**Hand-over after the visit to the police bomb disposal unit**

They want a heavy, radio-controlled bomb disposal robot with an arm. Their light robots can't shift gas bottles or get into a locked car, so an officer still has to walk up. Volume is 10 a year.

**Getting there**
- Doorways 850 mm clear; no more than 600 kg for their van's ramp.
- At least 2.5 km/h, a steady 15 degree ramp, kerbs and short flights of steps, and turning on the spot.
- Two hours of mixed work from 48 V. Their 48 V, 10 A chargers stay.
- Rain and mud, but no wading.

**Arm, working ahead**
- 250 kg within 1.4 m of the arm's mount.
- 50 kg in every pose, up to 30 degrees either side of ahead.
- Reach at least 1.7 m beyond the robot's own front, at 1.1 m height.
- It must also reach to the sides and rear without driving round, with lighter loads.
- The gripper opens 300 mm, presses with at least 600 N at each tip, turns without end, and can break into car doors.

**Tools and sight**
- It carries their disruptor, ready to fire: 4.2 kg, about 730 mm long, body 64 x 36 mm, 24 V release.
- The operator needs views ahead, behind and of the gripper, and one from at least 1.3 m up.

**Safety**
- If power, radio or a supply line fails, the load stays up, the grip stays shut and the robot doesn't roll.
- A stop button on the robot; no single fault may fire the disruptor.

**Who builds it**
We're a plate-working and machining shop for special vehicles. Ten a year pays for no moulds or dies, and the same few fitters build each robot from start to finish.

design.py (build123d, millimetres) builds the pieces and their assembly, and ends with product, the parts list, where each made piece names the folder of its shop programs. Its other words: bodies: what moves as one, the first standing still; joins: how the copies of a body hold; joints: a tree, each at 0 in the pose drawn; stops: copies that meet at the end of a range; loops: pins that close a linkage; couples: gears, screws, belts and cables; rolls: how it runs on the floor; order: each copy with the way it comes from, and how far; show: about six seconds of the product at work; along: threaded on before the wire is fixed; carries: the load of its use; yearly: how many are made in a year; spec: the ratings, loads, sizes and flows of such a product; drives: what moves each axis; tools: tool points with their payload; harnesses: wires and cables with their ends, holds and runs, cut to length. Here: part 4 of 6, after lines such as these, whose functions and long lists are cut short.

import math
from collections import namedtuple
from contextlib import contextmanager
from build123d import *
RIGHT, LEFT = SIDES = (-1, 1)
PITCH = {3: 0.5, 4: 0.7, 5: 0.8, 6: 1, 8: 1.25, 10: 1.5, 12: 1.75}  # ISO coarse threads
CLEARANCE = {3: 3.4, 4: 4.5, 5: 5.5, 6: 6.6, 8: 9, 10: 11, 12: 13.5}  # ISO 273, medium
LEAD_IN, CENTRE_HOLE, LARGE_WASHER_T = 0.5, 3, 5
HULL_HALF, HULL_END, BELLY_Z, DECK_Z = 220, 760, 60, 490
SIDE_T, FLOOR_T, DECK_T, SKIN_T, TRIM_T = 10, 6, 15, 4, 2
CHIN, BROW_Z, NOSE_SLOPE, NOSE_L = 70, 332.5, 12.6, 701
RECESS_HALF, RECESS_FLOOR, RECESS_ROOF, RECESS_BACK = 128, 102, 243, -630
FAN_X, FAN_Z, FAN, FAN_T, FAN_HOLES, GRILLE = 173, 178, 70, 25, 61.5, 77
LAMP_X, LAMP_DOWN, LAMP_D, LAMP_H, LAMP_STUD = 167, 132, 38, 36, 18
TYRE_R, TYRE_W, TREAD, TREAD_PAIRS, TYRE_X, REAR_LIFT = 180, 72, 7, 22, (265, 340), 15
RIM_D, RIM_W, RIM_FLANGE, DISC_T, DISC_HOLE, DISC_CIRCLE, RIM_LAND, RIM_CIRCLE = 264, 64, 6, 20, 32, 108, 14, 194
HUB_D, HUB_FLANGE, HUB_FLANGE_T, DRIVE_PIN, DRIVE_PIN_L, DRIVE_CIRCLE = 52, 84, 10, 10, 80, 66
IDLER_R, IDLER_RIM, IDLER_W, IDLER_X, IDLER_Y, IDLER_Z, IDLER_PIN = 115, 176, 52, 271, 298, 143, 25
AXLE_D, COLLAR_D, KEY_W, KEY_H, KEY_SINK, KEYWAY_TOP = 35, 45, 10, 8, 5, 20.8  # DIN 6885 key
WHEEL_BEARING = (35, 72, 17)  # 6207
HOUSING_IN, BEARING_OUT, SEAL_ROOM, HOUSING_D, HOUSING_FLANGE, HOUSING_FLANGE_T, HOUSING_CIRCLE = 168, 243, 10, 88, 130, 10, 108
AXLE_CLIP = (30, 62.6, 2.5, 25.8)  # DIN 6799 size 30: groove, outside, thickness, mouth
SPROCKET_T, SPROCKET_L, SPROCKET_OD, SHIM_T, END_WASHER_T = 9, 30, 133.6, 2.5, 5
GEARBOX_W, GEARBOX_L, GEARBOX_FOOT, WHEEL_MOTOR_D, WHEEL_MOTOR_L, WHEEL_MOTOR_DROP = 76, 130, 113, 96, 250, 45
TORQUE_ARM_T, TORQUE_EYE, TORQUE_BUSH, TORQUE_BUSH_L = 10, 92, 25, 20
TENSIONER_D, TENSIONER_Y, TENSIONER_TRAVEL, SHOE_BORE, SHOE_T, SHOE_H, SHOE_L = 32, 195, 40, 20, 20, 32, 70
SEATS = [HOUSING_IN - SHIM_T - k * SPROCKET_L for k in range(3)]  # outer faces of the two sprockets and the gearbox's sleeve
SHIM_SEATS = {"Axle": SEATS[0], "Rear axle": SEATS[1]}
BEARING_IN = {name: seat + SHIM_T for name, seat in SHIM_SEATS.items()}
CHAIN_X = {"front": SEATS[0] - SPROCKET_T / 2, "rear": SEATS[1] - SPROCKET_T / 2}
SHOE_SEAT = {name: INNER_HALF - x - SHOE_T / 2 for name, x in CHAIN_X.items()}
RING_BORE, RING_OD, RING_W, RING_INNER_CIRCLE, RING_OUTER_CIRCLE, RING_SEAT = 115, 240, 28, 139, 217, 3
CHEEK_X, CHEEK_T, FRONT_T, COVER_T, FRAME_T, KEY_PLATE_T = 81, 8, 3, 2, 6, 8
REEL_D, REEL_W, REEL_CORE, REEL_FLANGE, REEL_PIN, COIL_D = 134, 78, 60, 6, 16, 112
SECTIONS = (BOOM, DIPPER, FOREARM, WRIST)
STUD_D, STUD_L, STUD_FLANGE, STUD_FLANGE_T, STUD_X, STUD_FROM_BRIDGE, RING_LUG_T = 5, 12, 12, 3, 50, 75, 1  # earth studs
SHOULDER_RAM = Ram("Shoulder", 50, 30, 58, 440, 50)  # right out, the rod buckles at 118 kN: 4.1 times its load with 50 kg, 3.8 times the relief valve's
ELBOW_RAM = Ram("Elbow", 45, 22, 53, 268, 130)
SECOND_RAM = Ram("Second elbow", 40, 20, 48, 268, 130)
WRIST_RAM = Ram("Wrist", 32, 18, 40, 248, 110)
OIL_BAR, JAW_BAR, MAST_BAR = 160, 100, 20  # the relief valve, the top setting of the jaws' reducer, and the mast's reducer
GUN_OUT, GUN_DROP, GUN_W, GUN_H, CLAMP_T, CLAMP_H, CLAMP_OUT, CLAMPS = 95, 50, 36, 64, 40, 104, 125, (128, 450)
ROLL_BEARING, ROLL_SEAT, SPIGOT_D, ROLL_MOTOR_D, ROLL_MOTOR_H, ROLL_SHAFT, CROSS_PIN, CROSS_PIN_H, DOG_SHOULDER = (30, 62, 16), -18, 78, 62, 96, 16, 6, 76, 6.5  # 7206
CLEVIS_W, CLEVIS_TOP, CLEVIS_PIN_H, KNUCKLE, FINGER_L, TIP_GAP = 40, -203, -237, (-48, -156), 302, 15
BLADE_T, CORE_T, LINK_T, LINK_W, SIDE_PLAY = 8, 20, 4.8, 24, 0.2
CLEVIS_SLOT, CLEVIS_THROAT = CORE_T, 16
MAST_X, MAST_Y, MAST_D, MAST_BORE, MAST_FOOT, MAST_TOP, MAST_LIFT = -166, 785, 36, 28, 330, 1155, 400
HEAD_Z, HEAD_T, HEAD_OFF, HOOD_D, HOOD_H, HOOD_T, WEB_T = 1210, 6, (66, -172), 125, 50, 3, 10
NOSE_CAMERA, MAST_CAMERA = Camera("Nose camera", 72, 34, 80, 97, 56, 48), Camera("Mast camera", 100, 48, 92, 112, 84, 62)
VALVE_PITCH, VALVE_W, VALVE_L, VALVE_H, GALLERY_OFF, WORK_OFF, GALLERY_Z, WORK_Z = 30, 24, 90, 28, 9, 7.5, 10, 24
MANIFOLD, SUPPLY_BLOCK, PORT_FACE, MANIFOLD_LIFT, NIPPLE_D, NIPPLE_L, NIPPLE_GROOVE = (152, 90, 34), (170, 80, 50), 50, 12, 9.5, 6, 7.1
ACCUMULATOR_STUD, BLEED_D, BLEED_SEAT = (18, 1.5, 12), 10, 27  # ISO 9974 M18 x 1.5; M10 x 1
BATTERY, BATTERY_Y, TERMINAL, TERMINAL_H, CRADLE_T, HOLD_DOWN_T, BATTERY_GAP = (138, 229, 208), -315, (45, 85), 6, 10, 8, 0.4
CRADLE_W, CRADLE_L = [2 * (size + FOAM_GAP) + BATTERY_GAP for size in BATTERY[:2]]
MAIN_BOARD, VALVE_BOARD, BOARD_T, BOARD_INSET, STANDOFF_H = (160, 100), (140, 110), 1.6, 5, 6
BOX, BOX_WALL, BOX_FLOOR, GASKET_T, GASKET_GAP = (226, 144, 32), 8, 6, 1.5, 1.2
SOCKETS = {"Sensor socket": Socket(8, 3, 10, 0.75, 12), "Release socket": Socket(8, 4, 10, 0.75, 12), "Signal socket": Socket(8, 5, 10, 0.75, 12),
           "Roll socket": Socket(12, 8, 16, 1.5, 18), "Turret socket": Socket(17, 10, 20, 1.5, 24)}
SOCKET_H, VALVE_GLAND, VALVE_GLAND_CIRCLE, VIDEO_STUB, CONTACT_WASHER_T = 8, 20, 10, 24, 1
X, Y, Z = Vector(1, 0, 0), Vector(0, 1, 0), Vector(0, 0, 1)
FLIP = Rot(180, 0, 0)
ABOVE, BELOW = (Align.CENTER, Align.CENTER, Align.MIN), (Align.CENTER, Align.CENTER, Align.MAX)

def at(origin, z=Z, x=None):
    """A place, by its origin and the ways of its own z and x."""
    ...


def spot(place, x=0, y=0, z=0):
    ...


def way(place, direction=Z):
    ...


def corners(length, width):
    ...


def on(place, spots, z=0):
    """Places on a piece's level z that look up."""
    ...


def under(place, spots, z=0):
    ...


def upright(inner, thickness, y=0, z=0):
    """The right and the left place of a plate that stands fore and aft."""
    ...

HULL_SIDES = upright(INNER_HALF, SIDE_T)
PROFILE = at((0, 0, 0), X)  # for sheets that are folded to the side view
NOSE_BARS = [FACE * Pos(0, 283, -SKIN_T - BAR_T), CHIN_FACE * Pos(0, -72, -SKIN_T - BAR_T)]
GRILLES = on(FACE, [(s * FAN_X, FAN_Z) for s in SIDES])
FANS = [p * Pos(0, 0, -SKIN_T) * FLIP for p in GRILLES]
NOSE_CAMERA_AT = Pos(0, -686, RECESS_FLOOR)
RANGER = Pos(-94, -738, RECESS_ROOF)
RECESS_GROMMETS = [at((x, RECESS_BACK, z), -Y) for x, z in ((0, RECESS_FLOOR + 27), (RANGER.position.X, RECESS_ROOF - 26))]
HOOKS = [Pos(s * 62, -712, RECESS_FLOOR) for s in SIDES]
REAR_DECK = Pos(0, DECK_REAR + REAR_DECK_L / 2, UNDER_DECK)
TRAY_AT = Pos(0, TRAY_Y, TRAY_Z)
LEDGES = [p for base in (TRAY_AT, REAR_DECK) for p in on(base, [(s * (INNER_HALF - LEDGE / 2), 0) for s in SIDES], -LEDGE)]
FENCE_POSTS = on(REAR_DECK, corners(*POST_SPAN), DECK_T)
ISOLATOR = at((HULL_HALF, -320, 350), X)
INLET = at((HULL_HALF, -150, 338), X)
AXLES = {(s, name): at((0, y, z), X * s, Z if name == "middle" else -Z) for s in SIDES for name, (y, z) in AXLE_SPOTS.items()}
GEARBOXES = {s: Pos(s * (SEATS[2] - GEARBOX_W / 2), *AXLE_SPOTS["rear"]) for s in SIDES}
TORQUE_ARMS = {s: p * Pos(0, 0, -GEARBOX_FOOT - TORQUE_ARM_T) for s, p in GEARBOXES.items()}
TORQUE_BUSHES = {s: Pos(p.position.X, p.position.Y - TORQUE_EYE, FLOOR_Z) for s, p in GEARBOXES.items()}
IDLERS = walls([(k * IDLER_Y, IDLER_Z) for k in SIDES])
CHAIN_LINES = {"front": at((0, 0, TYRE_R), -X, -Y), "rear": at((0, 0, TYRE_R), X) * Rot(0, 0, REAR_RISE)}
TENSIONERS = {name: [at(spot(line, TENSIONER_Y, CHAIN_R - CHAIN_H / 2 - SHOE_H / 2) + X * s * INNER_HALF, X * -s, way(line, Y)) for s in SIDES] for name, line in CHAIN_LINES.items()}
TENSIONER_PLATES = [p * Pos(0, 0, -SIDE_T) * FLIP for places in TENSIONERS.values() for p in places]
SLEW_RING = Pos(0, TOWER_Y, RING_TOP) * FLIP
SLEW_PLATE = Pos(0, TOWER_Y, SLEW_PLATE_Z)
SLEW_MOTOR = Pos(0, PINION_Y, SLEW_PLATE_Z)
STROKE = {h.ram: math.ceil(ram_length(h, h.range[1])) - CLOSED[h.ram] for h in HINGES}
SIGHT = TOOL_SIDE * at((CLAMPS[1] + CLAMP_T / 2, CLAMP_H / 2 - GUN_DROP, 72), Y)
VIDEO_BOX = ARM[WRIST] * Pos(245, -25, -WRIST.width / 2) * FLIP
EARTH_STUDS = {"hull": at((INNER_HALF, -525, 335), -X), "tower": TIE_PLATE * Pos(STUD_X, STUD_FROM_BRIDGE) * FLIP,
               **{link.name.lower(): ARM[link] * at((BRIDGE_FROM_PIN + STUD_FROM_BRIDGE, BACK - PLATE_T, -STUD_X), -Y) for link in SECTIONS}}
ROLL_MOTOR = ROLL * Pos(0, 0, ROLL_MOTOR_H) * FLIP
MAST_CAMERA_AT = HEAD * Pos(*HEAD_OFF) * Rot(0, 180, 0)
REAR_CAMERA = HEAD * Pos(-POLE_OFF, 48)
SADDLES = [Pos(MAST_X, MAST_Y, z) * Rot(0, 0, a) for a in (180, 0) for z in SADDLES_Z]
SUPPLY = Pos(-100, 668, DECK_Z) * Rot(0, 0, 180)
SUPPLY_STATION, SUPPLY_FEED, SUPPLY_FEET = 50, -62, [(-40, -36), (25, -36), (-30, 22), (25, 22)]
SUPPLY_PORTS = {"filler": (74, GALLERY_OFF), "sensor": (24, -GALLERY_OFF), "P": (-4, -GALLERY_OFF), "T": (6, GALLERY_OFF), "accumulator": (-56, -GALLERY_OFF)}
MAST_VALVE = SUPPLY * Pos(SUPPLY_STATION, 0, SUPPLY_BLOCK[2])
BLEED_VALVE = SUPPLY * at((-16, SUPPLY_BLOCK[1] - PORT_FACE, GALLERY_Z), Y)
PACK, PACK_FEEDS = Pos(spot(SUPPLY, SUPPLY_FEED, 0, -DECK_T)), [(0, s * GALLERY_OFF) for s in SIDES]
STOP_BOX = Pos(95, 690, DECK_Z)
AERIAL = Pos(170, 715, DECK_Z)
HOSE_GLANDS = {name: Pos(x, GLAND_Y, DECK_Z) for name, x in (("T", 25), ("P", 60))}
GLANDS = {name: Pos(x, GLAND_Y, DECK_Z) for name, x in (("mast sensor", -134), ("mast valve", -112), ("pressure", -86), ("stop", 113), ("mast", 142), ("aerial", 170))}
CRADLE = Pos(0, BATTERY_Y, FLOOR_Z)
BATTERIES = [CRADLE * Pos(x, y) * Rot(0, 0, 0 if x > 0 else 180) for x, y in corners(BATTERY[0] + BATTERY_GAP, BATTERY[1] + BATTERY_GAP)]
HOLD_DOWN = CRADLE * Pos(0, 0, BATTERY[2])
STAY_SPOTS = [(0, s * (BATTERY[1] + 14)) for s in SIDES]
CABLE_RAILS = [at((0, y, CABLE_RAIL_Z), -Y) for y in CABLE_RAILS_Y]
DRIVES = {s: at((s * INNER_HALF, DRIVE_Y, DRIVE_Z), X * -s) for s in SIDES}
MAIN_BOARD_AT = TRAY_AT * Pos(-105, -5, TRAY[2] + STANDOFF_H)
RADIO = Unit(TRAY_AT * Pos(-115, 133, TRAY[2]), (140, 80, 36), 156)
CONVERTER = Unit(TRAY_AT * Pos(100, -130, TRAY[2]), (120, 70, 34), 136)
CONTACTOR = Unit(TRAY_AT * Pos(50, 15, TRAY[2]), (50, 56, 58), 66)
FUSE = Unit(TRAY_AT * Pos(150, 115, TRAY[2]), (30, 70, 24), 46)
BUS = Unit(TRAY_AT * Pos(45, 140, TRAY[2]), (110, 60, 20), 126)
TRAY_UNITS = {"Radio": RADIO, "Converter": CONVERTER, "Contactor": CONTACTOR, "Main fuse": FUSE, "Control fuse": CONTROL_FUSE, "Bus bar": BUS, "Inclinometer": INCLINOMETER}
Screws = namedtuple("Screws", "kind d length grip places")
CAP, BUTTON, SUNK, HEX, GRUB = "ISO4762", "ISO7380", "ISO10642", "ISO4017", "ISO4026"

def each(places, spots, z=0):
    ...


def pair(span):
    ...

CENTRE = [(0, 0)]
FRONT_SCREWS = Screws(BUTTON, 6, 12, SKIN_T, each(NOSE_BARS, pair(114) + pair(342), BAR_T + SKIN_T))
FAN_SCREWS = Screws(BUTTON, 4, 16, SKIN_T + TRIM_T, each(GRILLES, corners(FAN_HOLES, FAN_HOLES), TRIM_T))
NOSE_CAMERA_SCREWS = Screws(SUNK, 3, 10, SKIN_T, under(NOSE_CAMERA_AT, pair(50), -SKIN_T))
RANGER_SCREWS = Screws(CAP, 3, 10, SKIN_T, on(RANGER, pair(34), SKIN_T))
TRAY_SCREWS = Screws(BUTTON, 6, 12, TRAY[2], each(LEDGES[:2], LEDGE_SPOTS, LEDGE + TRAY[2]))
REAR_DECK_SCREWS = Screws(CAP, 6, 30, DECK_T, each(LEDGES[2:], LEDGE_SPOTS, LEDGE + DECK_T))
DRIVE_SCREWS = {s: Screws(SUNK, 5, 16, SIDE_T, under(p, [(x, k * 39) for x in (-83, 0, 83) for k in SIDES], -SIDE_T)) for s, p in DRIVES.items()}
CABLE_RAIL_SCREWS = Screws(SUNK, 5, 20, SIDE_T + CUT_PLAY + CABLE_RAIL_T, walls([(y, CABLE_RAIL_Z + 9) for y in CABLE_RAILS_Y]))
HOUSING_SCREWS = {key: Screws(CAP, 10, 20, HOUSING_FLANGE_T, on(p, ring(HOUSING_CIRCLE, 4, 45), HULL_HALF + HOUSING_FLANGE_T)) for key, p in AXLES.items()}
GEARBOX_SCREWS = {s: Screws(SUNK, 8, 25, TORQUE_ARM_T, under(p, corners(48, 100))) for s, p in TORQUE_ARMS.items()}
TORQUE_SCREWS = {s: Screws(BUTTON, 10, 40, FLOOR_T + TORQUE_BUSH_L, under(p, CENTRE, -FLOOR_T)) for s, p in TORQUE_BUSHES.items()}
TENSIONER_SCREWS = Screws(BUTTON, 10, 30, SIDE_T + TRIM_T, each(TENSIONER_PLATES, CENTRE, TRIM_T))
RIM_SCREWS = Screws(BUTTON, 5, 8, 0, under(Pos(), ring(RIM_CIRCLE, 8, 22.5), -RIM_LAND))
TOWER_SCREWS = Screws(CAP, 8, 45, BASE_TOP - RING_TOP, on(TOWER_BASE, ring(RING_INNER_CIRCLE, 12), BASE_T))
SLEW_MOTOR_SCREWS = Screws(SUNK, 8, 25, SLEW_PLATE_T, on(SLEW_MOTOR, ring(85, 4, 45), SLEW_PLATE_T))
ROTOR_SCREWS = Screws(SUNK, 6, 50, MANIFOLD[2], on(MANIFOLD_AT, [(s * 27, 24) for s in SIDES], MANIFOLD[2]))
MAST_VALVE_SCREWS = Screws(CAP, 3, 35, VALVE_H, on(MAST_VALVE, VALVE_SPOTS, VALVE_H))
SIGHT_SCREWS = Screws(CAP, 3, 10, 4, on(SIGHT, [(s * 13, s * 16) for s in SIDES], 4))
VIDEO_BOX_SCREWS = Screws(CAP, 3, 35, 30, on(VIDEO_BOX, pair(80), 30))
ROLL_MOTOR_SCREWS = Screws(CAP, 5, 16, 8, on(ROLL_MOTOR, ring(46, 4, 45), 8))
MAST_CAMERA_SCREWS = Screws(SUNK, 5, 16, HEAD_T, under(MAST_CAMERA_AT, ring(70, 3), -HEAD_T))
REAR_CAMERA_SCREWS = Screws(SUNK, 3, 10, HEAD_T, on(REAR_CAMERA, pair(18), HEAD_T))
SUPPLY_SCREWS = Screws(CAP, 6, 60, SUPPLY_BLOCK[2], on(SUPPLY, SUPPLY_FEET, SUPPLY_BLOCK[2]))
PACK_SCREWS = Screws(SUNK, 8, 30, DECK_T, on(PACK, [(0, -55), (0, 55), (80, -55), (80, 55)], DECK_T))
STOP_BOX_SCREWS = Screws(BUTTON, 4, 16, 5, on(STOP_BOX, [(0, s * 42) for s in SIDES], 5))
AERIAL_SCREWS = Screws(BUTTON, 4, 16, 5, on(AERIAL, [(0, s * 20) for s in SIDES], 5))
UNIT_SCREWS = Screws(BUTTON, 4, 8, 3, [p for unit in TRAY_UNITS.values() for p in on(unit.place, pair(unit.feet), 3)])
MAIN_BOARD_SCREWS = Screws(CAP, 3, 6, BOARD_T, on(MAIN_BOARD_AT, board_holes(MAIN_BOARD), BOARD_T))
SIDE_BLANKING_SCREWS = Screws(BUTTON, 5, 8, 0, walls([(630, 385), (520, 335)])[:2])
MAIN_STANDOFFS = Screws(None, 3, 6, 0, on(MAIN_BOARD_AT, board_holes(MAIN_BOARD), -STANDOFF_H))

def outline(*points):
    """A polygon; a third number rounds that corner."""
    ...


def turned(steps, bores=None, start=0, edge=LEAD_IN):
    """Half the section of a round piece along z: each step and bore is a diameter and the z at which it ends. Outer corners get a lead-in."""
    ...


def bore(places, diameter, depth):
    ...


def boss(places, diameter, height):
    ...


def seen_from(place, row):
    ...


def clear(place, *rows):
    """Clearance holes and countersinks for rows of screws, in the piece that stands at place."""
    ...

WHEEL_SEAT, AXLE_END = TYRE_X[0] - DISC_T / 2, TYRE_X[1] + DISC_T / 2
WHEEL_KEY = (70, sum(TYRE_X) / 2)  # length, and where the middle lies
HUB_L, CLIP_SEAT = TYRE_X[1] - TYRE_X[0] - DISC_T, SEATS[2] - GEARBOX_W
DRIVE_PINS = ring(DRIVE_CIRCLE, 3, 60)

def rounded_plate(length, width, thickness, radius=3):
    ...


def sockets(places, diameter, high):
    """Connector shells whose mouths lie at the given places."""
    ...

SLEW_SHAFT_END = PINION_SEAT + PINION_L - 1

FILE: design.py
def tray_unit(unit, studs=(), mouths=()):
    with BuildPart() as box:
        add(rounded_plate(*unit.size))
        add(rounded_plate(unit.feet + 12, 20, 3))
        bore(on(Pos(), pair(unit.feet), 3), CLEARANCE[4], 3)
        if studs:
            sockets(studs, 14, 3)
            boss(studs, 6, 10)
        if mouths:
            sockets(mouths, 12, 4)
    return box.part


def studs_of(unit, spots):
    return on(Pos(), spots, unit.size[2] + 3)


def mouths_of(unit, along):
    return [at((x, unit.size[1] / 2 + 4, 20), Y) for x in along]


RADIO_MOUTHS = studs_of(RADIO, [(-3, -25), (62, -25)]) + mouths_of(RADIO, (35, 58))
CONVERTER_STUDS = studs_of(CONVERTER, [(-15, 20), (45, 20)])
CONVERTER_MOUTHS, COIL_MOUTH = mouths_of(CONVERTER, [-48]), at((-CONTACTOR.size[0] / 2 - 4, 0, 36), -X)
CONTACTOR_STUDS, FUSE_STUDS = studs_of(CONTACTOR, [(0, 15), (0, -15)]), studs_of(FUSE, [(0, 22), (0, -22)])
BUS_STUDS = studs_of(BUS, [(x, y) for y in (-18, 18) for x in (-42, -14, 14, 42)])
ISOLATOR_STUDS = under(Pos(), pair(28), -SIDE_T - 36)


def make_isolator():
    """Both switches sit in IEC 60947 holes of 22.5 mm."""
    with BuildPart() as switch:
        revolve(turned([(52, -SIDE_T), (22, 8)], start=-SIDE_T - 36), Axis.Z)
        add(rounded_plate(20, 5, 26, 2))
        boss(ISOLATOR_STUDS, 6, 10)
    return switch.part


INLET_TERMINALS = under(Pos(), [(0, s * 7) for s in SIDES], -SIDE_T - 20)


def make_charging_inlet():
    with BuildPart() as inlet:
        revolve(turned([(30, -SIDE_T), (22, 8), (20, 18)], start=-SIDE_T - 20), Axis.Z)
    return inlet.part


def make_arming_switch():
    with BuildPart() as switch:
        revolve(turned([(30, -KEY_PLATE_T), (22, 8)], start=-KEY_PLATE_T - 24), Axis.Z)
    return switch.part


def make_arming_switch_knob():
    high = 42
    with BuildPart() as knob:
        revolve(turned([(36, 10), (26, high)], [(22, 8.5), (0, high)], edge=1), Axis.Z)
        with Locations((0, 4, high)):
            Box(14, 46, 14, align=BELOW)
    return knob.part


STOP_SOCKET = at((18, -39, 30), -Y)


def make_stop_box():
    with BuildPart() as box:
        add(rounded_plate(66, 66, 54, 6))
        add(rounded_plate(24, 98, 5))
        sockets([STOP_SOCKET], 12, 6)
        clear(STOP_BOX, STOP_BOX_SCREWS)
    return box.part


def make_stop_button():
    with BuildPart() as button:
        revolve(Plane.XZ * outline((0, 0), (14, 0), (14, 16), (20, 16), (20, 30, 8), (0, 30)), Axis.Z)
    return button.part


AERIAL_SOCKET, AERIAL_STEM = at((0, -15, 30), -Y), 400


def make_aerial():
    with BuildPart() as aerial:
        add(rounded_plate(26, 54, 5, 6))
        revolve(turned([(24, 50), (16, AERIAL_STEM), (8, 520)], edge=1), Axis.Z)
        sockets([AERIAL_SOCKET], 8, 8)
        clear(AERIAL, AERIAL_SCREWS)
    return aerial.part


def make_fan():
    with BuildPart() as fan:
        with BuildSketch():
            RectangleRounded(FAN, FAN, 4)
            with PolarLocations(23, 7):
                Circle(9, mode=Mode.SUBTRACT)
            with Locations(*corners(FAN_HOLES, FAN_HOLES)):
                Circle(2, mode=Mode.SUBTRACT)
        extrude(amount=FAN_T)
    return fan.part


LAMP_FACE = Rot(-NOSE_SLOPE, 0, 0) * at((0, -26, LAMP_H), -Y)


def make_lamp():
    with BuildPart() as lamp:
        revolve(turned([(10, 0), (30, 8), (18, LAMP_H - 10)], start=-LAMP_STUD), Axis.Z)
        revolve(LAMP_FACE * (Plane.XZ * outline((0, -52), (LAMP_D / 2, -52, 10), (LAMP_D / 2, 0), (14, 0), (14, -4), (0, -4))), Axis(LAMP_FACE))
    return lamp.part


def make_lens(diameter):
    with BuildPart() as lens:
        revolve(Plane.XZ * outline((0, -4), (diameter / 2, -4), (diameter / 2, 1, 2), (0, 1)), Axis.Z)
    return lens.part


RANGER_EYES = [at((s * 11, -10, -14), -Y) for s in SIDES]


def make_ranger():
    with BuildPart() as ranger:
        Box(50, 20, 28, align=BELOW)
        bore(seen_from(RANGER, RANGER_SCREWS), 3, 12)
    return ranger.part


def make_camera_base(camera, place, screws):
    with BuildPart() as base:
        revolve(turned([(camera.base_d, camera.base_h)], edge=2), Axis.Z)
        bore([Pos(0, 0, camera.base_h)], 20.1, 14)
        bore([Pos(0, 0, camera.base_h - 9.95)], 27, 5.1)
        bore(seen_from(place, screws), screws.d, screws.length + 2)
    return base.part


def make_camera_yoke(camera):
    seat, half = camera.base_h + 0.5, camera.head_w / 2 + SIDE_PLAY
    with BuildPart() as yoke:
        revolve(Plane.XZ * outline((0, seat), (0.42 * camera.width, seat), (camera.width / 2, camera.axis - 20), (camera.width / 2, camera.axis + 22, 10), (0, camera.axis + 22)), Axis.Z)
        extrude(Plane.YZ * outline((-camera.width / 2, seat), (camera.width / 2, seat), (18, camera.axis + 20, 16), (-18, camera.axis + 20, 16)), camera.width, both=True, mode=Mode.INTERSECT)
        with Locations((0, 0, seat + 12)):
            Box(2 * half, camera.width, camera.axis, align=ABOVE, mode=Mode.SUBTRACT)
        revolve(turned([(26, camera.base_h - 10), (20, seat)], start=camera.base_h - 15, edge=0), Axis.Z)
        bore([at((half + 8, 0, camera.axis), X)], 12.1, 2 * half + 16)
    return yoke.part


def camera_face(camera):
    return at((0, -camera.head_d / 2 - 6, camera.axis), -Y)


def make_camera_head(camera):
    with BuildPart() as head:
        boss([at((-camera.head_w / 2, 0, camera.axis), X)], camera.head_d, camera.head_w)
        fillet(head.edges().filter_by(GeomType.CIRCLE), 6)
        boss([at((-camera.head_w / 2 - 8, 0, camera.axis), X)], 12, camera.head_w + 16)
        with BuildSketch(Plane(camera_face(camera))):
            RectangleRounded(44, 46, 12)
        extrude(amount=-camera.head_d / 2)
        bore([camera_face(camera)], 32, 4)
    return head.part


def make_rear_camera():
    with BuildPart() as camera:
        extrude(Plane.YZ * outline((-12, 0), (12, 0), (40, -45, 10), (40, -115, 5), (6, -115, 5), (6, -50, 10), (-12, -20, 10)), 14, both=True)
        boss([at((0, 40, -85), Y)], 22, 6)
        bore(seen_from(REAR_CAMERA, REAR_CAMERA_SCREWS), 3, 12)
    return camera.part

def make_sight():
    with BuildPart() as sight:
        add(rounded_plate(34, 40, 4))
        Box(14, 14, 20, align=ABOVE)
        boss([at((-8, 0, 26), X)], 30, 16)
        boss([at((-30, 0, 26), X)], 26, 58)
        bore([at((28, 0, 26), X)], 20, 4)
        clear(SIGHT, SIGHT_SCREWS)
    return sight.part


GRIPPER_CAMERA_LEAD = at((11, 0, 16), X)


def make_gripper_camera():
    with BuildPart() as camera:
        revolve(turned([(6, 0), (22, 24)], [(0, 21), (14, 24)], -12), Axis.Z)
    return camera.part


VIDEO_INLET, VIDEO_SOCKET = at((-VIDEO_STUB / 2, 0, -17), -X), at((25, 24, 15), Y)  # the loom plugs into the stub, inside the wrist


def make_video_box():
    with BuildPart() as box:
        add(rounded_plate(100, 40, 30))
        Cylinder(VIDEO_STUB / 2, 26, align=BELOW)
        sockets([VIDEO_SOCKET], 8, 4)
        clear(VIDEO_BOX, VIDEO_BOX_SCREWS)
    return box.part


GUN_BREECH, GUN_LEAD = at((96, 5, 0), -X), at((88, -45, 16), -X)


def make_disruptor():
    """The outside only of a tool that its maker supplies whole."""
    guard = CLAMPS[1] + CLAMP_T
    with BuildPart() as tool:
        with BuildSketch(Plane.YZ.offset(CLAMPS[0] - 22)):
            RectangleRounded(GUN_H, GUN_W, 10)
        extrude(amount=guard - CLAMPS[0] + 22)
        with BuildSketch(Plane.YZ.offset(guard)):
            RectangleRounded(GUN_H + 8, GUN_W + 10, 10)
        extrude(amount=190)
        with Locations((guard + 95, GUN_H / 2 + 4)):
            with Locations(*[(u, 0, s * 8) for u in (-66, -22, 22, 66) for s in SIDES]):
                Box(32, 6, 6, mode=Mode.SUBTRACT)
        for v, diameter, end in ((20, 20, 820), (-10, 20, 755), (20, 30, 712), (-10, 28, 712)):
            boss([at((guard, v, 0), X)], diameter, end - guard)
        bore([at((820, 20, 0), X)], 14, 10)
        for place, diameter in ((GUN_BREECH, 32), (GUN_LEAD, 38)):
            boss([place * FLIP], diameter, CLAMPS[0] - place.position.X - 1)
    return tool.part


MAST_PORTS = [at((MAST_D / 2, 0, z - MAST_FOOT), X, hose) for z, hose in ((635, -Y), (1115, -Z))]
MAST_SOCKET = Rot(0, 0, 240) * at((MAST_D / 2 + 6, 0, 580 - MAST_FOOT), X)


def make_mast_barrel():
    length = MAST_TOP - MAST_FOOT
    with BuildPart() as barrel:
        revolve(turned([(MAST_D, length - 30), (MAST_D - 1, length)], [(0, length - MAST_LIFT - 90), (MAST_BORE, length - 60), (16.1, length)], edge=0), Axis.Z)
        bore(MAST_PORTS, 8, 8.5)
        sockets([MAST_SOCKET], 8, 8)
    return barrel.part


def make_mast_rod():
    tail = MAST_TOP - HEAD_Z - MAST_LIFT - 90
    with BuildPart() as rod:
        revolve(turned([(MAST_BORE - 0.1, tail + 30), (16, -22), (30, 0)], [(0, -18), (8, 0)], tail, 0), Axis.Z)
    return rod.part


def make_spindle_nut():
    with BuildPart() as nut:
        revolve(Plane.XZ * outline((15, 0), (19, 0), (22.5, 2), (22.5, 7), (15, 7)), Axis.Z)
        with PolarLocations(22.5, 4):
            Box(4, 5, 20, mode=Mode.SUBTRACT)
    return nut.part


def make_wire_coil():
    width, turns = REEL_W - 2 * REEL_FLANGE, 11
    with BuildPart() as coil:
        revolve(Plane.XZ * outline((REEL_CORE / 2, width), (REEL_CORE / 2, 0), *[(COIL_D / 2 - 2 + 2 * (k % 2), width * k / (2 * turns)) for k in range(2 * turns + 1)]), Axis.Z)
    return coil.part


# ---------------------------------------------------------------- what each piece is

BLUE, PALE, BRIGHT, DARK = "#3d4f6b paint", "#c3cbd2 paint", "stainless steel", "blackened steel"
ALU, SHEET, STEEL, STAINLESS, ALLOY, ACETAL = "aluminium 6061-T6", "aluminium 5052-H32", "structural steel S355", "stainless steel 304", "alloy steel 42CrMo4", "acetal (POM)"
PIECES = {}


def made(material, finish, *names):
    for name in names:
        PIECES[name] = {"folder": name.lower().replace(" ", "_"), "material": material, "finish": finish}


def bought(name, what, material, finish, grams, *threads):
    PIECES[name] = {"bought": what, "material": material, "finish": finish, "grams": grams, "threads": [t for group in threads for t in group]}


def threaded(male, d, pitch, start, end, place=Pos()):
    return [{"male": male, "d": d, "pitch": pitch, "from": list(spot(place, z=start)), "to": list(spot(place, z=end))}]


def tapped(place, row, past=2):
    return [t for p in seen_from(place, row) for t in threaded(False, row.d, PITCH[row.d], -row.grip, -row.length - past, p)]


made(SHEET, BLUE, "Right hull side", "Left hull side", "Floor pan", "Front plate", "Recess liner", "Recess cheek", "Nose cover", "Nose rail", "Nose bar", "Battery cradle", "Head plate", "Head web", "Hatch cover")
made(ALU, BLUE, "Ledge", "Deck", "Rear deck", "Fence post", "Roll block", "Oil sleeve", "Camera hood", "Pole socket", "Pole cap", "Mast saddle", "Mast saddle cap", "Seal collar")
made(ALU, "aluminium", "Axle housing", "Valve box", "Torque arm", "Slewing plate", "Slewing post", "Arm manifold", "Supply block", "Key plate", "Disruptor seat", "Disruptor cap", "Hose block", "Guard rail",
     "Roll housing", "Roll motor mount", "Mast strap")
made(ALU, PALE, "Rim")
made(SHEET, "aluminium", "Tray", "Box lid")
made("rubber NBR", "black rubber", "Box gasket", "Hatch seal")
made(STEEL, BLUE, "Tower base", "Tower cheek", "Tower ear", "Tower front", "Flank frame", "Tie plate", "Tower girder", "Right tower cover", "Left tower cover", "Rear tower cover", "Boom side", "Dipper side",
     "Right forearm side", "Left forearm side", "Right wrist side", "Left wrist side", "Boom back", "Dipper back", "Forearm back", "Wrist back", "Forearm rib", "Boom belly", "Dipper belly",
     "Forearm belly", "Wrist belly", "Boom doubler", "Doubler", "Hinge boss", "Tie bridge", "Low tie bridge", "Left boom side", "Left dipper side", "Ram lug", "Tower lug", *[f"{link.name} tube" for link in SECTIONS],
     "Torsion tube", "Boom web")
made(STEEL, "zinc steel", "Hold down bar", "Cable rail", "Bearing spacer", "Sprocket spacer", "End washer", "Slewing neck", "Front tensioner post", "Rear tensioner post", "Reel backing", "Wheel hub")
made(STEEL, DARK, "Hub cap")
made(STAINLESS, "dark grey paint", "Grille")
made(STAINLESS, BRIGHT, "Tensioner plate", "Camera bracket", "Lock plate", "Name plate", "Side fence", "End fence", "Boom band", "Video guard", "Reel pin", "Gripper yoke", "Clevis")
made(ALLOY, "nickel", "Jaw link", "Finger blade", "Tapped finger blade", "Finger core")
made(ALLOY, "zinc steel", "Axle", "Rear axle", "Idler pin", "Shoulder trunnion", "Arm trunnion", "Finger pin", "Link pin")
made(ALLOY, DARK, "Slewing wheel", "Slewing pinion")
made(ALLOY, DARK, "Roll spindle")
made(ALLOY, "chrome", "Jaw piston", "Guide pole", "Ram pin")
made("phosphor bronze", "bronze", "Jaw gland", "Link spacer")
made(ACETAL, "black plastic", "Tensioner shoe", "Reel")
made(ALU, "aluminium", "Rear axle housing")
made(STEEL, "zinc steel", "Rear bearing spacer")
made("FR4", "green plastic", "Main board", "Valve board")
PIECES["Jaw piston"]["threads"] = threaded(True, 12, PITCH[12], CLEVIS_TOP - 17, CLEVIS_TOP - 4)
PIECES["Clevis"]["threads"] = threaded(False, 12, PITCH[12], CLEVIS_THROAT, CLEVIS_TOP - CLEVIS_PIN_H, at((0, 0, 0), Y))

PORT_THREAD = threaded(True, 8, 1, 0, -7)
for name, standard in {"Stay rod": "ROD M8x230", "Stay nut": "ISO7040 M8", "Lamp nut": "ISO7040 M10", "Bulkhead nut": "ISO4035 M12",
                       "Clip": "DIN6799 9", "Torque nut": "ISO7040 M10", "Piston seal": "ORING 35x3", "Feed seal": "ORING 7x1.5", "Rail nut": "ISO7040 M5", "Seat nut": "ISO7040 M6",
                       "Earth nut": "ISO7040 M5"}.items():
    PIECES[name] = {"bought": standard}
bought("Reel spring", "light wave spring washer 17 x 30 x 0.3, free height 2, 30 N fitted", "spring steel", "zinc steel", 1)
PIECES["Reel spring"]["flexible"] = True
bought("Cross pin", "heavy spring pin ISO8752 6 x 26", "spring steel", DARK, 4)
bought("Belly pin", "heavy spring pin ISO8752 6 x 10", "spring steel", BLUE, 1.5)  # its end is touched up
bought("Dog screw", "set screw with dog point ISO4028 M6 x 8, with locking patch", "steel", DARK, 1, threaded(True, 6, PITCH[6], 0, -DOG_SHOULDER))
bought("Large washer", "heavy washer 8.4 x 28 x 5", "steel", "zinc steel", 22)
bought("Pinion washer", "heavy washer 10.5 x 38 x 4", "steel", "zinc steel", 33)
bought("Axle clip", "retaining washer DIN6799 size 30", "spring steel", DARK, 36)
bought("Torque bush", "rubber-metal bush 10 x 25 x 20 with steel core and jacket, 5 kN radial", "steel", DARK, 35)
bought("Union mount", "rubber mounting grommet 12 x 14 with steel sleeve for M6", "rubber NBR", "black rubber", 5)
bought("Hole plug", "blanking grommet for a 28 mm hole", "rubber EPDM", "black rubber", 3)
bought("Filter mat", "fan filter mat 66 x 4, 45 ppi", "foam", "black rubber", 1)
bought("Sleeve seal", "rotary glide ring 70 x 65.1 x 2.2, polyurethane on an NBR O-ring, 250 bar", "TPU", "black rubber", 2)
bought("Jaw lock", "pilot-operated check valve insert 8 x 42 with its seals, pilot ratio 3:1, 350 bar", "stainless steel", BRIGHT, 12)
bought("Expander plug", "expander sealing plug 4 x 4, 350 bar", "stainless steel", BRIGHT, 0.4)
bought("Bleed valve", "needle valve cartridge M10 x 1 with knob, 250 bar", "steel", "zinc steel", 35, threaded(True, BLEED_D, 1, 0, -10))
bought("Drive pin", "dowel pin ISO8734 10 x 80", "steel", "steel", 49)
bought("Manifold spacer", "spacer sleeve 5.3 x 10 x 12", "steel", "zinc steel", 5)
bought("Tyre", "knobby tyre 2.50-9, 360 x 72, filled solid with polyurethane on its rim, 400 kg at 4 km/h", "rubber NR", "#3a3d40 rubber", 3800)
for part, material, finish, grams in (("centre", "aluminium", PALE, 1100), ("tyre", "rubber NR", "#3a3d40 rubber", 900)):
    bought(f"Idler {part}", "wheel 230 x 50, elastic rubber on aluminium, ball bearings 25, 400 kg", material, finish, grams)
for name, what, inner, outer in (("Wheel", "ball bearing 6207-2RS, 35 x 72 x 17", 130, 160), ("Roll", "angular contact ball bearing 7206-2RS, 30 x 62 x 16", 90, 110)):
    bought(f"{name} bearing inner ring", what, "bearing steel", "steel", inner)
    bought(f"{name} bearing outer ring", what, "bearing steel", "steel", outer)
what = "bolted crossed roller bearing 115 x 240 x 28, sealed, static 135 kN"
bought("Slewing outer ring", what, "bearing steel", "steel", 3971)
bought("Slewing inner ring", what, "bearing steel", "steel", 2829, tapped(SLEW_RING, TOWER_SCREWS, RING_W + TOWER_SCREWS.grip - TOWER_SCREWS.length))
bought("Axle seal", "shaft seal DIN3760 45 x 72 x 8", "rubber NBR", "black rubber", 30)
bought("Neck seal", "shaft seal with dust lip DIN3760 AS 165 x 190 x 13, packed with grease", "rubber NBR", "black rubber", 150)
bought("Rotor seal", "shaft seal DIN3760 72 x 90 x 7", "rubber NBR", "black rubber", 25)
bought("Pole wiper", "wiper sleeve 16 x 21 x 18", "rubber NBR", "black rubber", 3)
bought("Rod seal", "rod seal 20 x 28 x 6", "rubber NBR", "black rubber", 2)
bought("Axle shim", "support washer DIN988 35 x 45 x 2.5", "steel", "steel", 12)
bought("Hub key", "parallel key DIN6885 A 10 x 8 x 70", "steel C45", "steel", 42)
bought("Pinion key", "parallel key DIN6885 A 8 x 7 x 45", "steel C45", "steel", 19)
bought("Sprocket", "sprocket 10B-1, 25 teeth, splined bore JIS D2001 35 x 26 x 1.25", "steel C45", "steel", 1220)
for name in ("Chain", "Rear chain"):
    bought(name, "roller chain 10B-1, 100 pitches with its connecting link", "steel", "grey steel", 1510)
what = "right-angle gear motor 48 V 1 kW 3000 rpm, gearbox 65:1, hollow shaft JIS D2001 35 x 26 x 1.25, spring brake, encoder"
bought("Wheel gear motor", what, "aluminium", "dark grey paint", 10500, tapped(GEARBOXES[LEFT], GEARBOX_SCREWS[LEFT]))
bought("Wheel gear output", what, "steel", "steel", 2100)
what = "planetary gear motor 48 V 150 W 3000 rpm, gearbox 375:1, 195 N m, spring brake, absolute encoder"
bought("Slewing gear motor", what, "steel", "dark grey paint", 7400, tapped(SLEW_MOTOR, SLEW_MOTOR_SCREWS))
bought("Slewing gear output", what, "steel", "steel", 520, threaded(False, 10, PITCH[10], SLEW_SHAFT_END, SLEW_SHAFT_END - 28))
what = "planetary gear motor 24 V 45 W 2800 rpm, gearbox 600:1, 60 N m, spring brake, absolute encoder"
bought("Roll gear motor", what, "steel", "dark grey paint", 2100, tapped(ROLL_MOTOR, ROLL_MOTOR_SCREWS))
bought("Roll gear output", what, "steel", "steel", 220)
what = "rotary union, 2 oil ways 250 bar, with sealed slip ring, 10 ways 10 A, axial screened lead with M17 plug"
bought("Union body", what, "aluminium", "aluminium", 1500)
bought("Union rotor", what, "aluminium", "steel", 1800, tapped(SLEW_PLATE, ROTOR_SCREWS))
bought("Hinge bush", "PTFE-lined bronze collar bush, bore 25, 28 x 20", "bronze", "bronze", 24)
for ram, barrel, rod in ((SHOULDER_RAM, 4300, 3000), (ELBOW_RAM, 2400, 1250), (SECOND_RAM, 2100, 1050), (WRIST_RAM, 1600, 830)):
    what = f"hydraulic cylinder {ram.bore}/{ram.rod} x {STROKE[ram]}, eyes with PTFE-lined bushes for 25 mm pins, with wiper, holding valves that relieve at 180 bar, and stroke sensor"
    what += ", pressure sensors on both chambers" * (ram is SHOULDER_RAM)
    bought(f"{ram.name} cylinder", what, "steel", BLUE, barrel)
    bought(f"{ram.name} rod", what, "steel, hard chromed", "chrome", rod)
what = f"hydraulic cylinder {MAST_BORE}/16 x {MAST_LIFT}, 180 bar, with throttle, holding valve and stroke sensor"
bought("Mast cylinder", what, "steel", BLUE, 3200, *[threaded(False, 8, 1, 0, -8.5, p) for p in MAST_PORTS])
bought("Mast rod", what, "steel, hard chromed", "chrome", 1000, threaded(False, 8, PITCH[8], 0, -18))
# A centred spool vents both hoses to the tank: the holding valves lose their pilot pressure and shut, and their reliefs have a way out
what = "proportional 4/3 valve NG3 with its face seals, in the centre P shut and A and B open to T, 24 V 0.4 A, 250 bar, M8 socket, IP67"
bought("Valve", what, "steel", "grey steel", 330)
bought("Jaw valve", f"{what}, with proportional reducer 5 to {JAW_BAR} bar", "steel", "grey steel", 420)
bought("Mast valve", f"{what}, with reducer set to {MAST_BAR} bar", "steel", "grey steel", 360)
bought("Power pack", "hydraulic power pack 48 V 1.5 kW, 4 l/min, relief valve 160 bar, check valve, return filter, 5 l tank with breather and oil", "aluminium", "dark grey paint", 16000, tapped(PACK, PACK_SCREWS))
bought("Accumulator", "diaphragm accumulator 0.16 l, 250 bar, M18 x 1.5", "steel", "black paint", 900, threaded(True, *ACCUMULATOR_STUD[:2], 0, -ACCUMULATOR_STUD[2]))
bought("Filler", "oil filling coupling with check valve and cap, 250 bar", "aluminium", "aluminium", 60, PORT_THREAD)
bought("Test point", "test and venting coupling M8 x 1 with cap, 400 bar", "steel", "zinc steel", 20, PORT_THREAD)
bought("Pressure sensor", "pressure sensor 250 bar, 5 V, 0.5 to 4.5 V", "stainless steel", BRIGHT, 80, PORT_THREAD)
bought("Port plug", "screw plug DIN908 M8 x 1 with seal", "steel", "zinc steel", 5, threaded(True, 8, 1, 0, -6))
bought("Hose nipple", "hose fitting M8 x 1 with seal", "steel", "zinc steel", 14, PORT_THREAD)
bought("Hose elbow", "banjo hose fitting with hollow screw M8 x 1", "steel", "zinc steel", 22, PORT_THREAD)
bought("Long elbow", "long banjo hose fitting with hollow screw M8 x 1", "steel", "zinc steel", 30, PORT_THREAD)
bought("Bulkhead elbow", "bulkhead hose fitting M12, 90 degrees", "steel", "zinc steel", 50, threaded(True, 12, PITCH[12], 0, -16))
bought("Spindle nut", "bearing lock nut KM6, M30 x 1.5, self-locking", "steel", "steel", 40, threaded(False, 30, 1.5, 0, 7))
bought("Hose gland", "cable gland M20 x 1.5, 6 to 12 mm", "brass", "nickel", 35, threaded(True, 20, 1.5, 0, -8))
bought("Lead gland", "cable gland M12 x 1.5, 3 to 6.5 mm, IP68", "brass", "nickel", 14, threaded(True, 12, 1.5, 0, -8))
bought("Valve gland", "cable gland M20 x 1.5 with a seal for five cables of 4 mm, IP68", "brass", "nickel", 35, threaded(True, VALVE_GLAND, 1.5, 0, -8))
for name, socket in SOCKETS.items():
    bought(name, f"screened panel socket M{socket.plug}, {socket.pins} pins, with its leads and seal, M{socket.d} x {socket.pitch}, IP67", "brass", "nickel", socket.d ** 2 / 10,
           threaded(True, socket.d, socket.pitch, 0, -BOX_WALL))
for name, material, finish, grams in (("Earth stud", STAINLESS, BRIGHT, 4.5), ("Hull stud", SHEET, "aluminium", 1.5)):
    bought(name, f"flanged weld stud for earthing, M5 x 12, {material}", material, finish, grams, threaded(True, STUD_D, PITCH[STUD_D], STUD_FLANGE_T, STUD_FLANGE_T + STUD_L))
bought("Contact washer", "toothed contact washer 5.1 x 12 x 1, cuts through paint", "stainless steel", BRIGHT, 0.7)
bought("Slant fitting", "adjustable hose fitting M8 x 1 with face seal, 45 degrees", "steel", "zinc steel", 28, PORT_THREAD)
bought("Standoff", "brass board pillar M3, 6 high, with stud", "brass", "brass", 1.4, threaded(True, 3, 0.5, 0, -6), threaded(False, 3, 0.5, STANDOFF_H, 1))
bought("Battery", "sealed lead battery 12 V 55 Ah, M6 terminals", "ABS", "dark grey plastic", 17700)
bought("Motor drive", "two-channel brushless motor drive 48 V, 2 x 40 A, 90 A peak, brake outputs, CAN", "aluminium", "black paint", 1000, tapped(DRIVES[RIGHT], DRIVE_SCREWS[RIGHT]))
bought("Radio", "radio and video unit 24 V 20 W, CAN with its terminator, powers its cameras", "aluminium", "aluminium", 600)
bought("Converter", "dc converter 48 V to 24 V 240 W, fused", "aluminium", "black paint", 450)
bought("Contactor", "dc contactor 150 A, coil 24 V 4 W, with precharge", "PA6-GF30", "black plastic", 300)
bought("Main fuse", "bolt-down fuse 58 V 125 A in holder", "PA6-GF30", "black plastic", 70)
bought("Control fuse", "bolt-down fuse 58 V 15 A in holder", "PA6-GF30", "black plastic", 70)
bought("Bus bar", "twin bus bar 150 A, 2 x 4 M6 studs", "PA6-GF30", "black plastic", 280)
bought("Isolator", "battery isolator switch 48 V 150 A, removable key", "PA6-GF30", "red plastic", 220, threaded(True, 22, 1, 8, 0))
bought("Isolator ring", "panel nut M22 x 1", "PA6-GF30", "black plastic", 5, threaded(False, 22, 1, 0, 6))
bought("Charging inlet", "charging inlet 60 V 16 A, keyed, touch-proof, IP67, with screw cap", "PA6-GF30", "black plastic", 45, threaded(True, 22, 1, 8, 0))
bought("Inclinometer", "two-axis inclinometer 5 V, 45 degrees each way, IP67", "aluminium", "black paint", 60)
bought("Arming switch", "rotary switch 24 V 5 A, IP67, potted lead with M8 plug, locked off by a removable key", "PA6-GF30", "black plastic", 60, threaded(True, 22, 1, 8, 0))
bought("Arming switch knob", "knob and fixing ring of the arming switch", "PA6-GF30", "black plastic", 25, threaded(False, 22, 1, 0, 8.5))
for part, finish, grams in (("box", "yellow plastic", 150), ("button", "red plastic", 30)):
    bought(f"Stop {part}", "emergency stop station, 2 NC, 24 V 3 A, IP67", "PC", finish, grams)
bought("Aerial", "radio aerial 2.4 GHz on a stem, SMA", "PA6-GF30", "black plastic", 220)
bought("Fan", "fan 70 x 70 x 25, 24 V 3 W, IP68, with M4 inserts", "PBT-GF30", "black plastic", 90, tapped(FANS[0], FAN_SCREWS._replace(places=FAN_SCREWS.places[:4])))
what = "LED lamp 24 V 10 W, IP67, on a hollow M10 stud"
bought("Lamp", what, "aluminium", "black paint", 130, threaded(True, 10, PITCH[10], 0, -LAMP_STUD))
bought("Lamp lens", what, "glass", "#a99be0 plastic", 8)
what = "ultrasonic ranger 5 V, IP67"
bought("Ranger", what, "ABS", "dark grey plastic", 30, tapped(RANGER, RANGER_SCREWS))
bought("Ranger eye", what, "aluminium", "aluminium", 2)
for camera, place, screws, finish, grams in ((NOSE_CAMERA, NOSE_CAMERA_AT, NOSE_CAMERA_SCREWS, "grey plastic", 200), (MAST_CAMERA, MAST_CAMERA_AT, MAST_CAMERA_SCREWS, "black plastic", 400)):
    what = f"pan-tilt zoom camera {camera.base_d} mm, 12 V 6 W, IP66, with its own worm gear motors"
    what += ", and terminals that loop a second camera through" * (camera is MAST_CAMERA)
    bought(f"{camera.name} base", what, "PC", finish, grams, tapped(place, screws))
    bought(f"{camera.name} yoke", what, "PC", "dark grey plastic", grams / 2)
    bought(f"{camera.name} head", what, "PC", finish, grams)
    bought(f"{camera.name} lens", what, "glass", "#252a45 plastic", 10)
bought("Rear camera", "fixed camera 12 V 2 W on its bracket, IP67", "aluminium", "grey paint", 180, tapped(REAR_CAMERA, REAR_CAMERA_SCREWS))
bought("Sight", "aiming camera 12 V 2 W, IP67", "aluminium", "aluminium", 90)
bought("Gripper camera", "bullet camera 22 mm with LEDs, 12 V 1 W, IP67", "stainless steel", BRIGHT, 40, threaded(True, 6, PITCH[6], 0, -12))
bought("Video box", "camera supply and line driver 24 V 2 W, M12 and M8 sockets, IP67", "aluminium", "black paint", 160)
bought("Disruptor", "recoilless disruptor, supplied whole, with 24 V release", "steel", "#4a4f57 paint", 4200)
bought("Deck tape", "self-adhesive closed-cell EPDM foam tape 15 x 3", "foam", "black rubber", 3)
bought("Cradle tape", "self-adhesive closed-cell EPDM foam tape 10 x 3", "foam", "black rubber", 1)
bought("Grommet", "cable grommet for an 18 mm hole, bore 11", "rubber EPDM", "black rubber", 2)
bought("Hook", "screw hook M4", "stainless steel", BRIGHT, 6, threaded(True, 4, PITCH[4], 0, -SKIN_T))
bought("Latch", "toggle latch 78 mm", "stainless steel", BRIGHT, 45)
bought("Wire coil", "twin firing wire 2 x 0.5, 50 m, wound", "PVC", "#d5d3c8 plastic", 750)

# ---------------------------------------------------------------- copies, in the order of assembly

PLACES, BODIES, JOINS, JOINTS, LOOPS, COUPLES, STOPS, POWERED, BENCH = {}, {"hull": []}, [], [], [], [], [], [], [[]]


def copy(piece, place, body):
    PLACES.setdefault(piece, []).append(place)
    name = f"{piece}-{len(PLACES[piece])}"
    BODIES.setdefault(body, []).append(name)
    return name


def step(names, *moves, **words):
    """Moves lead from the copies' place outward."""
    if len(moves) == 1:
        words |= {"from": list(moves[0].normalized()), "travel": moves[0].length}
    elif moves:
        words["path"] = [list(move) for move in moves]
    BENCH[-1].append({"put": list(names), **words})
    return names


def put(piece, place, body, *moves, **words):
    return step([copy(piece, place, body)], *moves, **words)[0]


def put_all(piece, places, body, travel, *further):
    """Each copy comes in along its own z; those that come the same way share a step."""
    names, ways = [copy(piece, p, body) for p in places], {}
    for name, p in zip(names, places):
        ways.setdefault(tuple(round(c, 4) + 0 for c in way(p)), []).append((name, way(p)))
    for group in ways.values():
        step([name for name, _ in group], group[0][1] * travel, *further)
    return names


def screw(body, *rows, further=()):
    names = []
    for row in rows:
        piece = {CAP: "Cap screw", BUTTON: "Button screw", SUNK: "Sunk screw", HEX: "Bolt", GRUB: "Set screw"}[row.kind] + f" M{row.d}x{row.length}"
        PIECES[piece] = {"bought": f"{row.kind} M{row.d}x{row.length}", "finish": DARK if row.kind == HEX else BRIGHT if row.d <= 6 else "zinc steel"}
        names += put_all(piece, row.places, body, row.length + 2, *further)
    return names


def join(how, first, *others):
    JOINS.extend([first, other, how] for other in others)
    return first


def joint(name, kind, parent, body, place, axis, travel=None, **words):
    JOINTS.append({"name": name, "type": kind, "on": parent, "moves": body, "at": list(place.position), "axis": list(axis), **({"range": list(travel)} if travel else {}), **words})


def thrust(bar, piston, rod=0):
    return bar / 10 * math.pi * (piston ** 2 - rod ** 2) / 4


def powered(name, by, rated, peak, speed):
    # Gear motors have spring brakes; cylinders are held by their holding valves and cameras by their worms
    POWERED.append({"joint": name, "by": list(by), "rated": round(rated, 1), "peak": round(peak, 1), "speed": speed, "brake": True})


@contextmanager
def aside(name, *moves):
    """What is put inside is built on the bench, and then comes in as one."""
    BENCH.append([])
    yield
    steps = BENCH.pop()
    BENCH[-1].append({"group": name, "steps": steps})
    step([f"@{name}"], *moves)


def bearing(name, place, fixed, turning, move):
    return step([copy(f"{name} bearing outer ring", place, fixed), copy(f"{name} bearing inner ring", place, turning)], move)


def o_rings(piece, places, body):
    for place in places:
        put(piece, place, body, in_place="opened")  # stretched into its groove


def lock_nuts(piece, row, body, *further):
    put_all(piece, [p * Pos(0, 0, -row.grip) * FLIP for p in row.places], body, 12, *further)


def end_bolt(place, body):
    put("End washer", place, body, way(place) * 10)
    screw(body, Screws(HEX, 12, 25, END_WASHER_T, on(place, CENTRE, END_WASHER_T)))


def weld_stud(body, plate):
    join("weld", put("Hull stud" if body == "hull" else "Earth stud", EARTH_STUDS[body], body, way(EARTH_STUDS[body]) * 20), plate)


def earth_nut(body, lugs):
    put_all("Earth nut", on(EARTH_STUDS[body], CENTRE, STUD_FLANGE_T + lugs * RING_LUG_T), body, 15)


HAND = {RIGHT: "right", LEFT: "left"}


def build_tub():
    """MIG fillet welds inside. The sides are machined flat beforehand: each axle is a stub in its own housing, and needs no line with the other side."""
    pan = put("Floor pan", PROFILE, "hull")
    sides = [join("weld", put(f"{HAND[s].title()} hull side", p, "hull", X * s * 50), pan) for s, p in zip(SIDES, HULL_SIDES)]
    weld_stud("hull", sides[1])
    join("weld", put("Battery cradle", CRADLE, "hull", Z * 450), pan)
    for place in NOSE_BARS:
        join("weld", put("Nose bar", place, "hull", way(place) * 40), *sides)
    for place, side in zip(LEDGES, sides * 2):
        join("weld", put("Ledge", place, "hull", Z * 220), side)
    join("weld", pan, *[put("Mast saddle", p, "hull", Y * 40) for p in SADDLES[:2]])
    for place in IDLERS:
        put("Idler pin", place, "hull", way(place) * 30)
        end_bolt(place * Pos(0, 0, -SIDE_T) * FLIP, "hull")


def build_axle(side, name):
    frame, body, width = AXLES[side, name], f"{HAND[side]} {name} wheel", WHEEL_BEARING[2]
    out, piece = X * side, "Rear axle" if name == "rear" else "Axle"

    def along(z, x=0):
        return frame * Pos(x, 0, z)

    def stack(seats, move):
        kinds = ["Sprocket" if name in (end, "middle") else "Sprocket spacer" for end in ("front", "rear")]
        return {k: put(kinds[k], along(SEATS[k] if kinds[k] == "Sprocket" else SEATS[k + 1]), body, move) for k in seats}

    joint(body, "hinge", "hull", body, along(HULL_HALF), X)
    if name == "rear":
        with aside(f"{HAND[side]} gear motor", Z * 450):
            motor = step([copy("Wheel gear motor", GEARBOXES[side], "hull"), copy("Wheel gear output", along(SEATS[2] - GEARBOX_W / 2), body)])
            with aside(f"{HAND[side]} torque arm", Z * -30):
                join("press", put("Torque arm", TORQUE_ARMS[side], "hull"), put("Torque bush", TORQUE_BUSHES[side], "hull", Z * 30))
            screw("hull", GEARBOX_SCREWS[side])
        powered(body, motor, 175, 450, 277)
        wheels = stack([1], Z * 400)
    with aside(f"{HAND[side]} {name} axle", out * 220):
        housing = put(f"{piece} housing", along(BEARING_IN[piece]), "hull")
        outboard = bearing("Wheel", along(BEARING_OUT - width), "hull", body, out * 40)
        join("press", put("Axle seal", along(BEARING_OUT + 1.5), "hull", out * 20), housing)
        shaft = put(piece, frame, body, out * 250)
        put("Rear bearing spacer" if name == "rear" else "Bearing spacer", along(BEARING_IN[piece] + width), body, out * -220)
        inboard = bearing("Wheel", along(BEARING_IN[piece]), "hull", body, out * -180)
        join("press", housing, outboard[0], inboard[0])
        join("press", shaft, outboard[1], inboard[1])
        put("Axle shim", along(SHIM_SEATS[piece]), body, out * -160)
        put("Hub key", along(WHEEL_KEY[1], AXLE_D / 2 - KEY_SINK), body, way(frame, X) * 20)
    screw("hull", HOUSING_SCREWS[side, name])
    if name == "rear":
        join("snap", put("Axle clip", along(CLIP_SEAT - AXLE_CLIP[2] - 0.02), body, Z * 350), shaft)
        put("Torque nut", TORQUE_BUSHES[side] * Pos(0, 0, TORQUE_BUSH_L), "hull", out * 90)
        screw("hull", TORQUE_SCREWS[side])
    else:
        wheels = stack((0, 1), out * -80)
        end_bolt(along(SEATS[2]) * FLIP, body)
    return wheels


def build_drive_train():
    for side in SIDES:
        wheels = {name: build_axle(side, name) for name in ("rear", "middle", "front")}
        for seat, name, driver, follower in ((1, "rear", "rear", "middle"), (0, "front", "middle", "front")):
            post = TENSIONERS[name][side > 0]
            shoe = post * Pos(0, 0, SHOE_SEAT[name])
            with aside(f"{HAND[side]} {name} tensioner", way(post) * 30, Z * 300):
                put(f"{name.title()} tensioner post", post, "hull")
                put("Tensioner shoe", shoe, "hull", way(post) * 30)
                put("Large washer", shoe * Pos(0, 0, SHOE_T), "hull", way(post) * 10)
                screw("hull", Screws(HEX, 8, 20, LARGE_WASHER_T, on(shoe, CENTRE, SHOE_T + LARGE_WASHER_T)))
            chain = put("Rear chain" if name == "rear" else "Chain", Pos(side * CHAIN_X[name], 0) * CHAIN_LINES[name], "hull", in_place="wound")
            COUPLES.append({"follows": f"{HAND[side]} {follower} wheel", "drive": f"{HAND[side]} {driver} wheel", "between": [wheels[follower][seat], wheels[driver][seat]], "belt": chain})
    put_all("Tensioner plate", TENSIONER_PLATES, "hull", 20)
    screw("hull", TENSIONER_SCREWS)


TYRES = {}


def build_wheels():
    screw("hull", SIDE_BLANKING_SCREWS)
    for k, place in enumerate(IDLERS):
        body, middle = f"idler {k + 1}", place * Pos(0, 0, IDLER_X - HULL_HALF)
        step([copy("Idler centre", middle, body), copy("Idler tyre", middle, body)], way(place) * 80)
        end_bolt(middle * Pos(0, 0, IDLER_W / 2 + SIDE_PLAY), "hull")
        joint(body, "hinge", "hull", body, middle, X)
    for (side, name), frame in AXLES.items():
        body, out = f"{HAND[side]} {name} wheel", X * side
        for row, x in zip(("inner", "outer"), TYRE_X):
            if row == "outer":
                with aside(f"{body}, hub", out * 120):
                    hub = put("Wheel hub", frame * Pos(0, 0, WHEEL_SEAT + DISC_T), body)
                    join("press", hub, *put_all("Drive pin", on(frame, DRIVE_PINS, (sum(TYRE_X) - DRIVE_PIN_L) / 2), body, 90))
            with aside(f"{body}, {row}", out * 140):
                rim = put("Rim", frame * Pos(0, 0, x) * Rot(180 * (row == "outer"), 0, 0), body)
                TYRES[body] = join("press", put("Tyre", frame * Pos(0, 0, x), body, out * 80), rim)  # its beads are levered on, and it is then filled
        screw(body, RIM_SCREWS._replace(places=[PLACES["Rim"][-1] * p for p in RIM_SCREWS.places]))
        put("Hub cap", frame * Pos(0, 0, AXLE_END), body, out * 40)
        screw(body, Screws(HEX, 12, 40, 22, on(frame, CENTRE, AXLE_END + 21)))


def board_on_standoffs(piece, place, body, standoffs, screws, *moves):
    put_all("Standoff", standoffs.places, body, 10)
    put(piece, place, body, *moves)
    screw(body, screws)

def build_electrics():
    lining = [at((s * CRADLE_W / 2, y, CRADLE_T / 2), X * -s) for s in SIDES for y, _ in pair(BATTERY[1])] + [at((0, s * CRADLE_L / 2, CRADLE_T / 2), Y * -s) for s in SIDES]
    join("glue", "Battery cradle-1", *put_all("Cradle tape", [CRADLE * p for p in lining], "hull", 50, Z * 450))
    for place in BATTERIES:
        put("Battery", place, "hull", Z * 450)
    put_all("Stay rod", on(CRADLE, STAY_SPOTS, 230), "hull", 240)
    put("Hold down bar", HOLD_DOWN, "hull", Z * 240)
    put_all("Stay nut", on(HOLD_DOWN, STAY_SPOTS, HOLD_DOWN_T), "hull", 30)
    for side in SIDES:
        put("Motor drive", DRIVES[side], "hull", Z * 150)
        screw("hull", DRIVE_SCREWS[side])
    with aside("tray", Z * 220):
        put("Tray", TRAY_AT, "hull")
        for name, unit in TRAY_UNITS.items():
            put(name, unit.place, "hull", Z * 80)
        screw("hull", UNIT_SCREWS)
        board_on_standoffs("Main board", MAIN_BOARD_AT, "hull", MAIN_STANDOFFS, MAIN_BOARD_SCREWS, Z * 80)
    screw("hull", TRAY_SCREWS)
    put("Isolator", ISOLATOR, "hull", X * -40, Z * 200)
    put("Charging inlet", INLET, "hull", X * -30, Z * 200)
    put_all("Isolator ring", [ISOLATOR, INLET], "hull", 30)
    for place in CABLE_RAILS:
        put("Cable rail", place, "hull", Y * -30, Z * 200)
    screw("hull", CABLE_RAIL_SCREWS)
    lock_nuts("Rail nut", CABLE_RAIL_SCREWS, "hull", Y * -30, Z * 200)
    earth_nut("hull", 1)


def fit_camera(camera, place, body, screws, *moves):
    name = camera.name.lower()
    base, yoke, head, _ = step([copy(f"{camera.name} base", place, body), copy(f"{camera.name} yoke", place, f"{name} yoke"), copy(f"{camera.name} head", place, f"{name} head"),
                                copy(f"{camera.name} lens", place * camera_face(camera), f"{name} head")], *moves)
    screw(body, screws)
    joint(f"{name} pan", "hinge", body, f"{name} yoke", place * Pos(0, 0, camera.base_h), Z, (-170, 170))
    joint(f"{name} tilt", "hinge", f"{name} yoke", f"{name} head", place * Pos(0, 0, camera.axis), way(place, -X), (-30, 90))
    powered(f"{name} pan", (base, yoke), 0.3, 0.6, 100)
    powered(f"{name} tilt", (yoke, head), 0.3, 0.6, 90)


def build_nose():
    with aside("nose", Y * -160):
        plate = put("Front plate", PROFILE, "hull")
        liner = join("weld", put("Recess liner", PROFILE, "hull", Y * 100), plate)
        for side, place in zip(SIDES, upright(RECESS_HALF, SKIN_T)):
            join("weld", put("Recess cheek", place, "hull", X * side * 100), plate, liner)
        put_all("Fan", FANS, "hull", 140)
        put_all("Filter mat", each(GRILLES, CENTRE, -SKIN_T), "hull", 20)
        put_all("Grille", GRILLES, "hull", 20)
        screw("hull", FAN_SCREWS)
        put_all("Grommet", RECESS_GROMMETS, "hull", 140)
        put_all("Hook", HOOKS, "hull", 8)
        fit_camera(NOSE_CAMERA, NOSE_CAMERA_AT, "hull", NOSE_CAMERA_SCREWS, Y * -130)
        step([copy("Ranger", RANGER, "hull"), *[copy("Ranger eye", RANGER * p, "hull") for p in RANGER_EYES]], Y * -50)
        screw("hull", RANGER_SCREWS)
    screw("hull", FRONT_SCREWS)


def work_ports(block, x):
    """The banjos of one valve on a block's port face, their hoses leaving upward."""
    return [block * at((x + s * WORK_OFF, -PORT_FACE, WORK_Z), -Y, Z) for s in SIDES]


def plug_galleries(block, size, body):
    put_all("Port plug", [block * at((s * size[0] / 2, k * GALLERY_OFF, GALLERY_Z), X * s) for s in SIDES for k in SIDES], body, 10)


def supply_port(name):
    return SUPPLY * Pos(*SUPPLY_PORTS[name], SUPPLY_BLOCK[2])


def build_rear_deck():
    with aside("hydraulic unit", Z * 220):
        deck = put("Rear deck", REAR_DECK, "hull")
        join("weld", deck, *put_all("Fence post", FENCE_POSTS, "hull", 20))
        put("Power pack", PACK, "hull", Z * -40)
        screw("hull", PACK_SCREWS)
        o_rings("Feed seal", on(PACK, PACK_FEEDS, DECK_T + NIPPLE_L / 2), "hull")
        with aside("supply block", Z * 70):
            put("Supply block", SUPPLY, "hull")
            plug_galleries(SUPPLY, SUPPLY_BLOCK, "hull")
            put_all("Bleed valve", [BLEED_VALVE], "hull", 40)
            put_all("Hose elbow", work_ports(SUPPLY, SUPPLY_STATION), "hull", 10)
        screw("hull", SUPPLY_SCREWS)
        for piece, name in (("Hose nipple", "P"), ("Hose nipple", "T"), ("Filler", "filler"), ("Pressure sensor", "sensor"), ("Accumulator", "accumulator")):
            put(piece, supply_port(name), "hull", Z * 15)
        put("Mast valve", MAST_VALVE, "hull", Z * 80)
        screw("hull", MAST_VALVE_SCREWS)
        put_all("Hose gland", list(HOSE_GLANDS.values()), "hull", 15)
        put_all("Lead gland", list(GLANDS.values()), "hull", 15)
        step([copy("Stop box", STOP_BOX, "hull"), copy("Stop button", STOP_BOX * Pos(0, 0, 54), "hull")], Z * 60)
        put("Aerial", AERIAL, "hull", Z * 60)
        screw("hull", STOP_BOX_SCREWS, AERIAL_SCREWS)
    screw("hull", REAR_DECK_SCREWS)
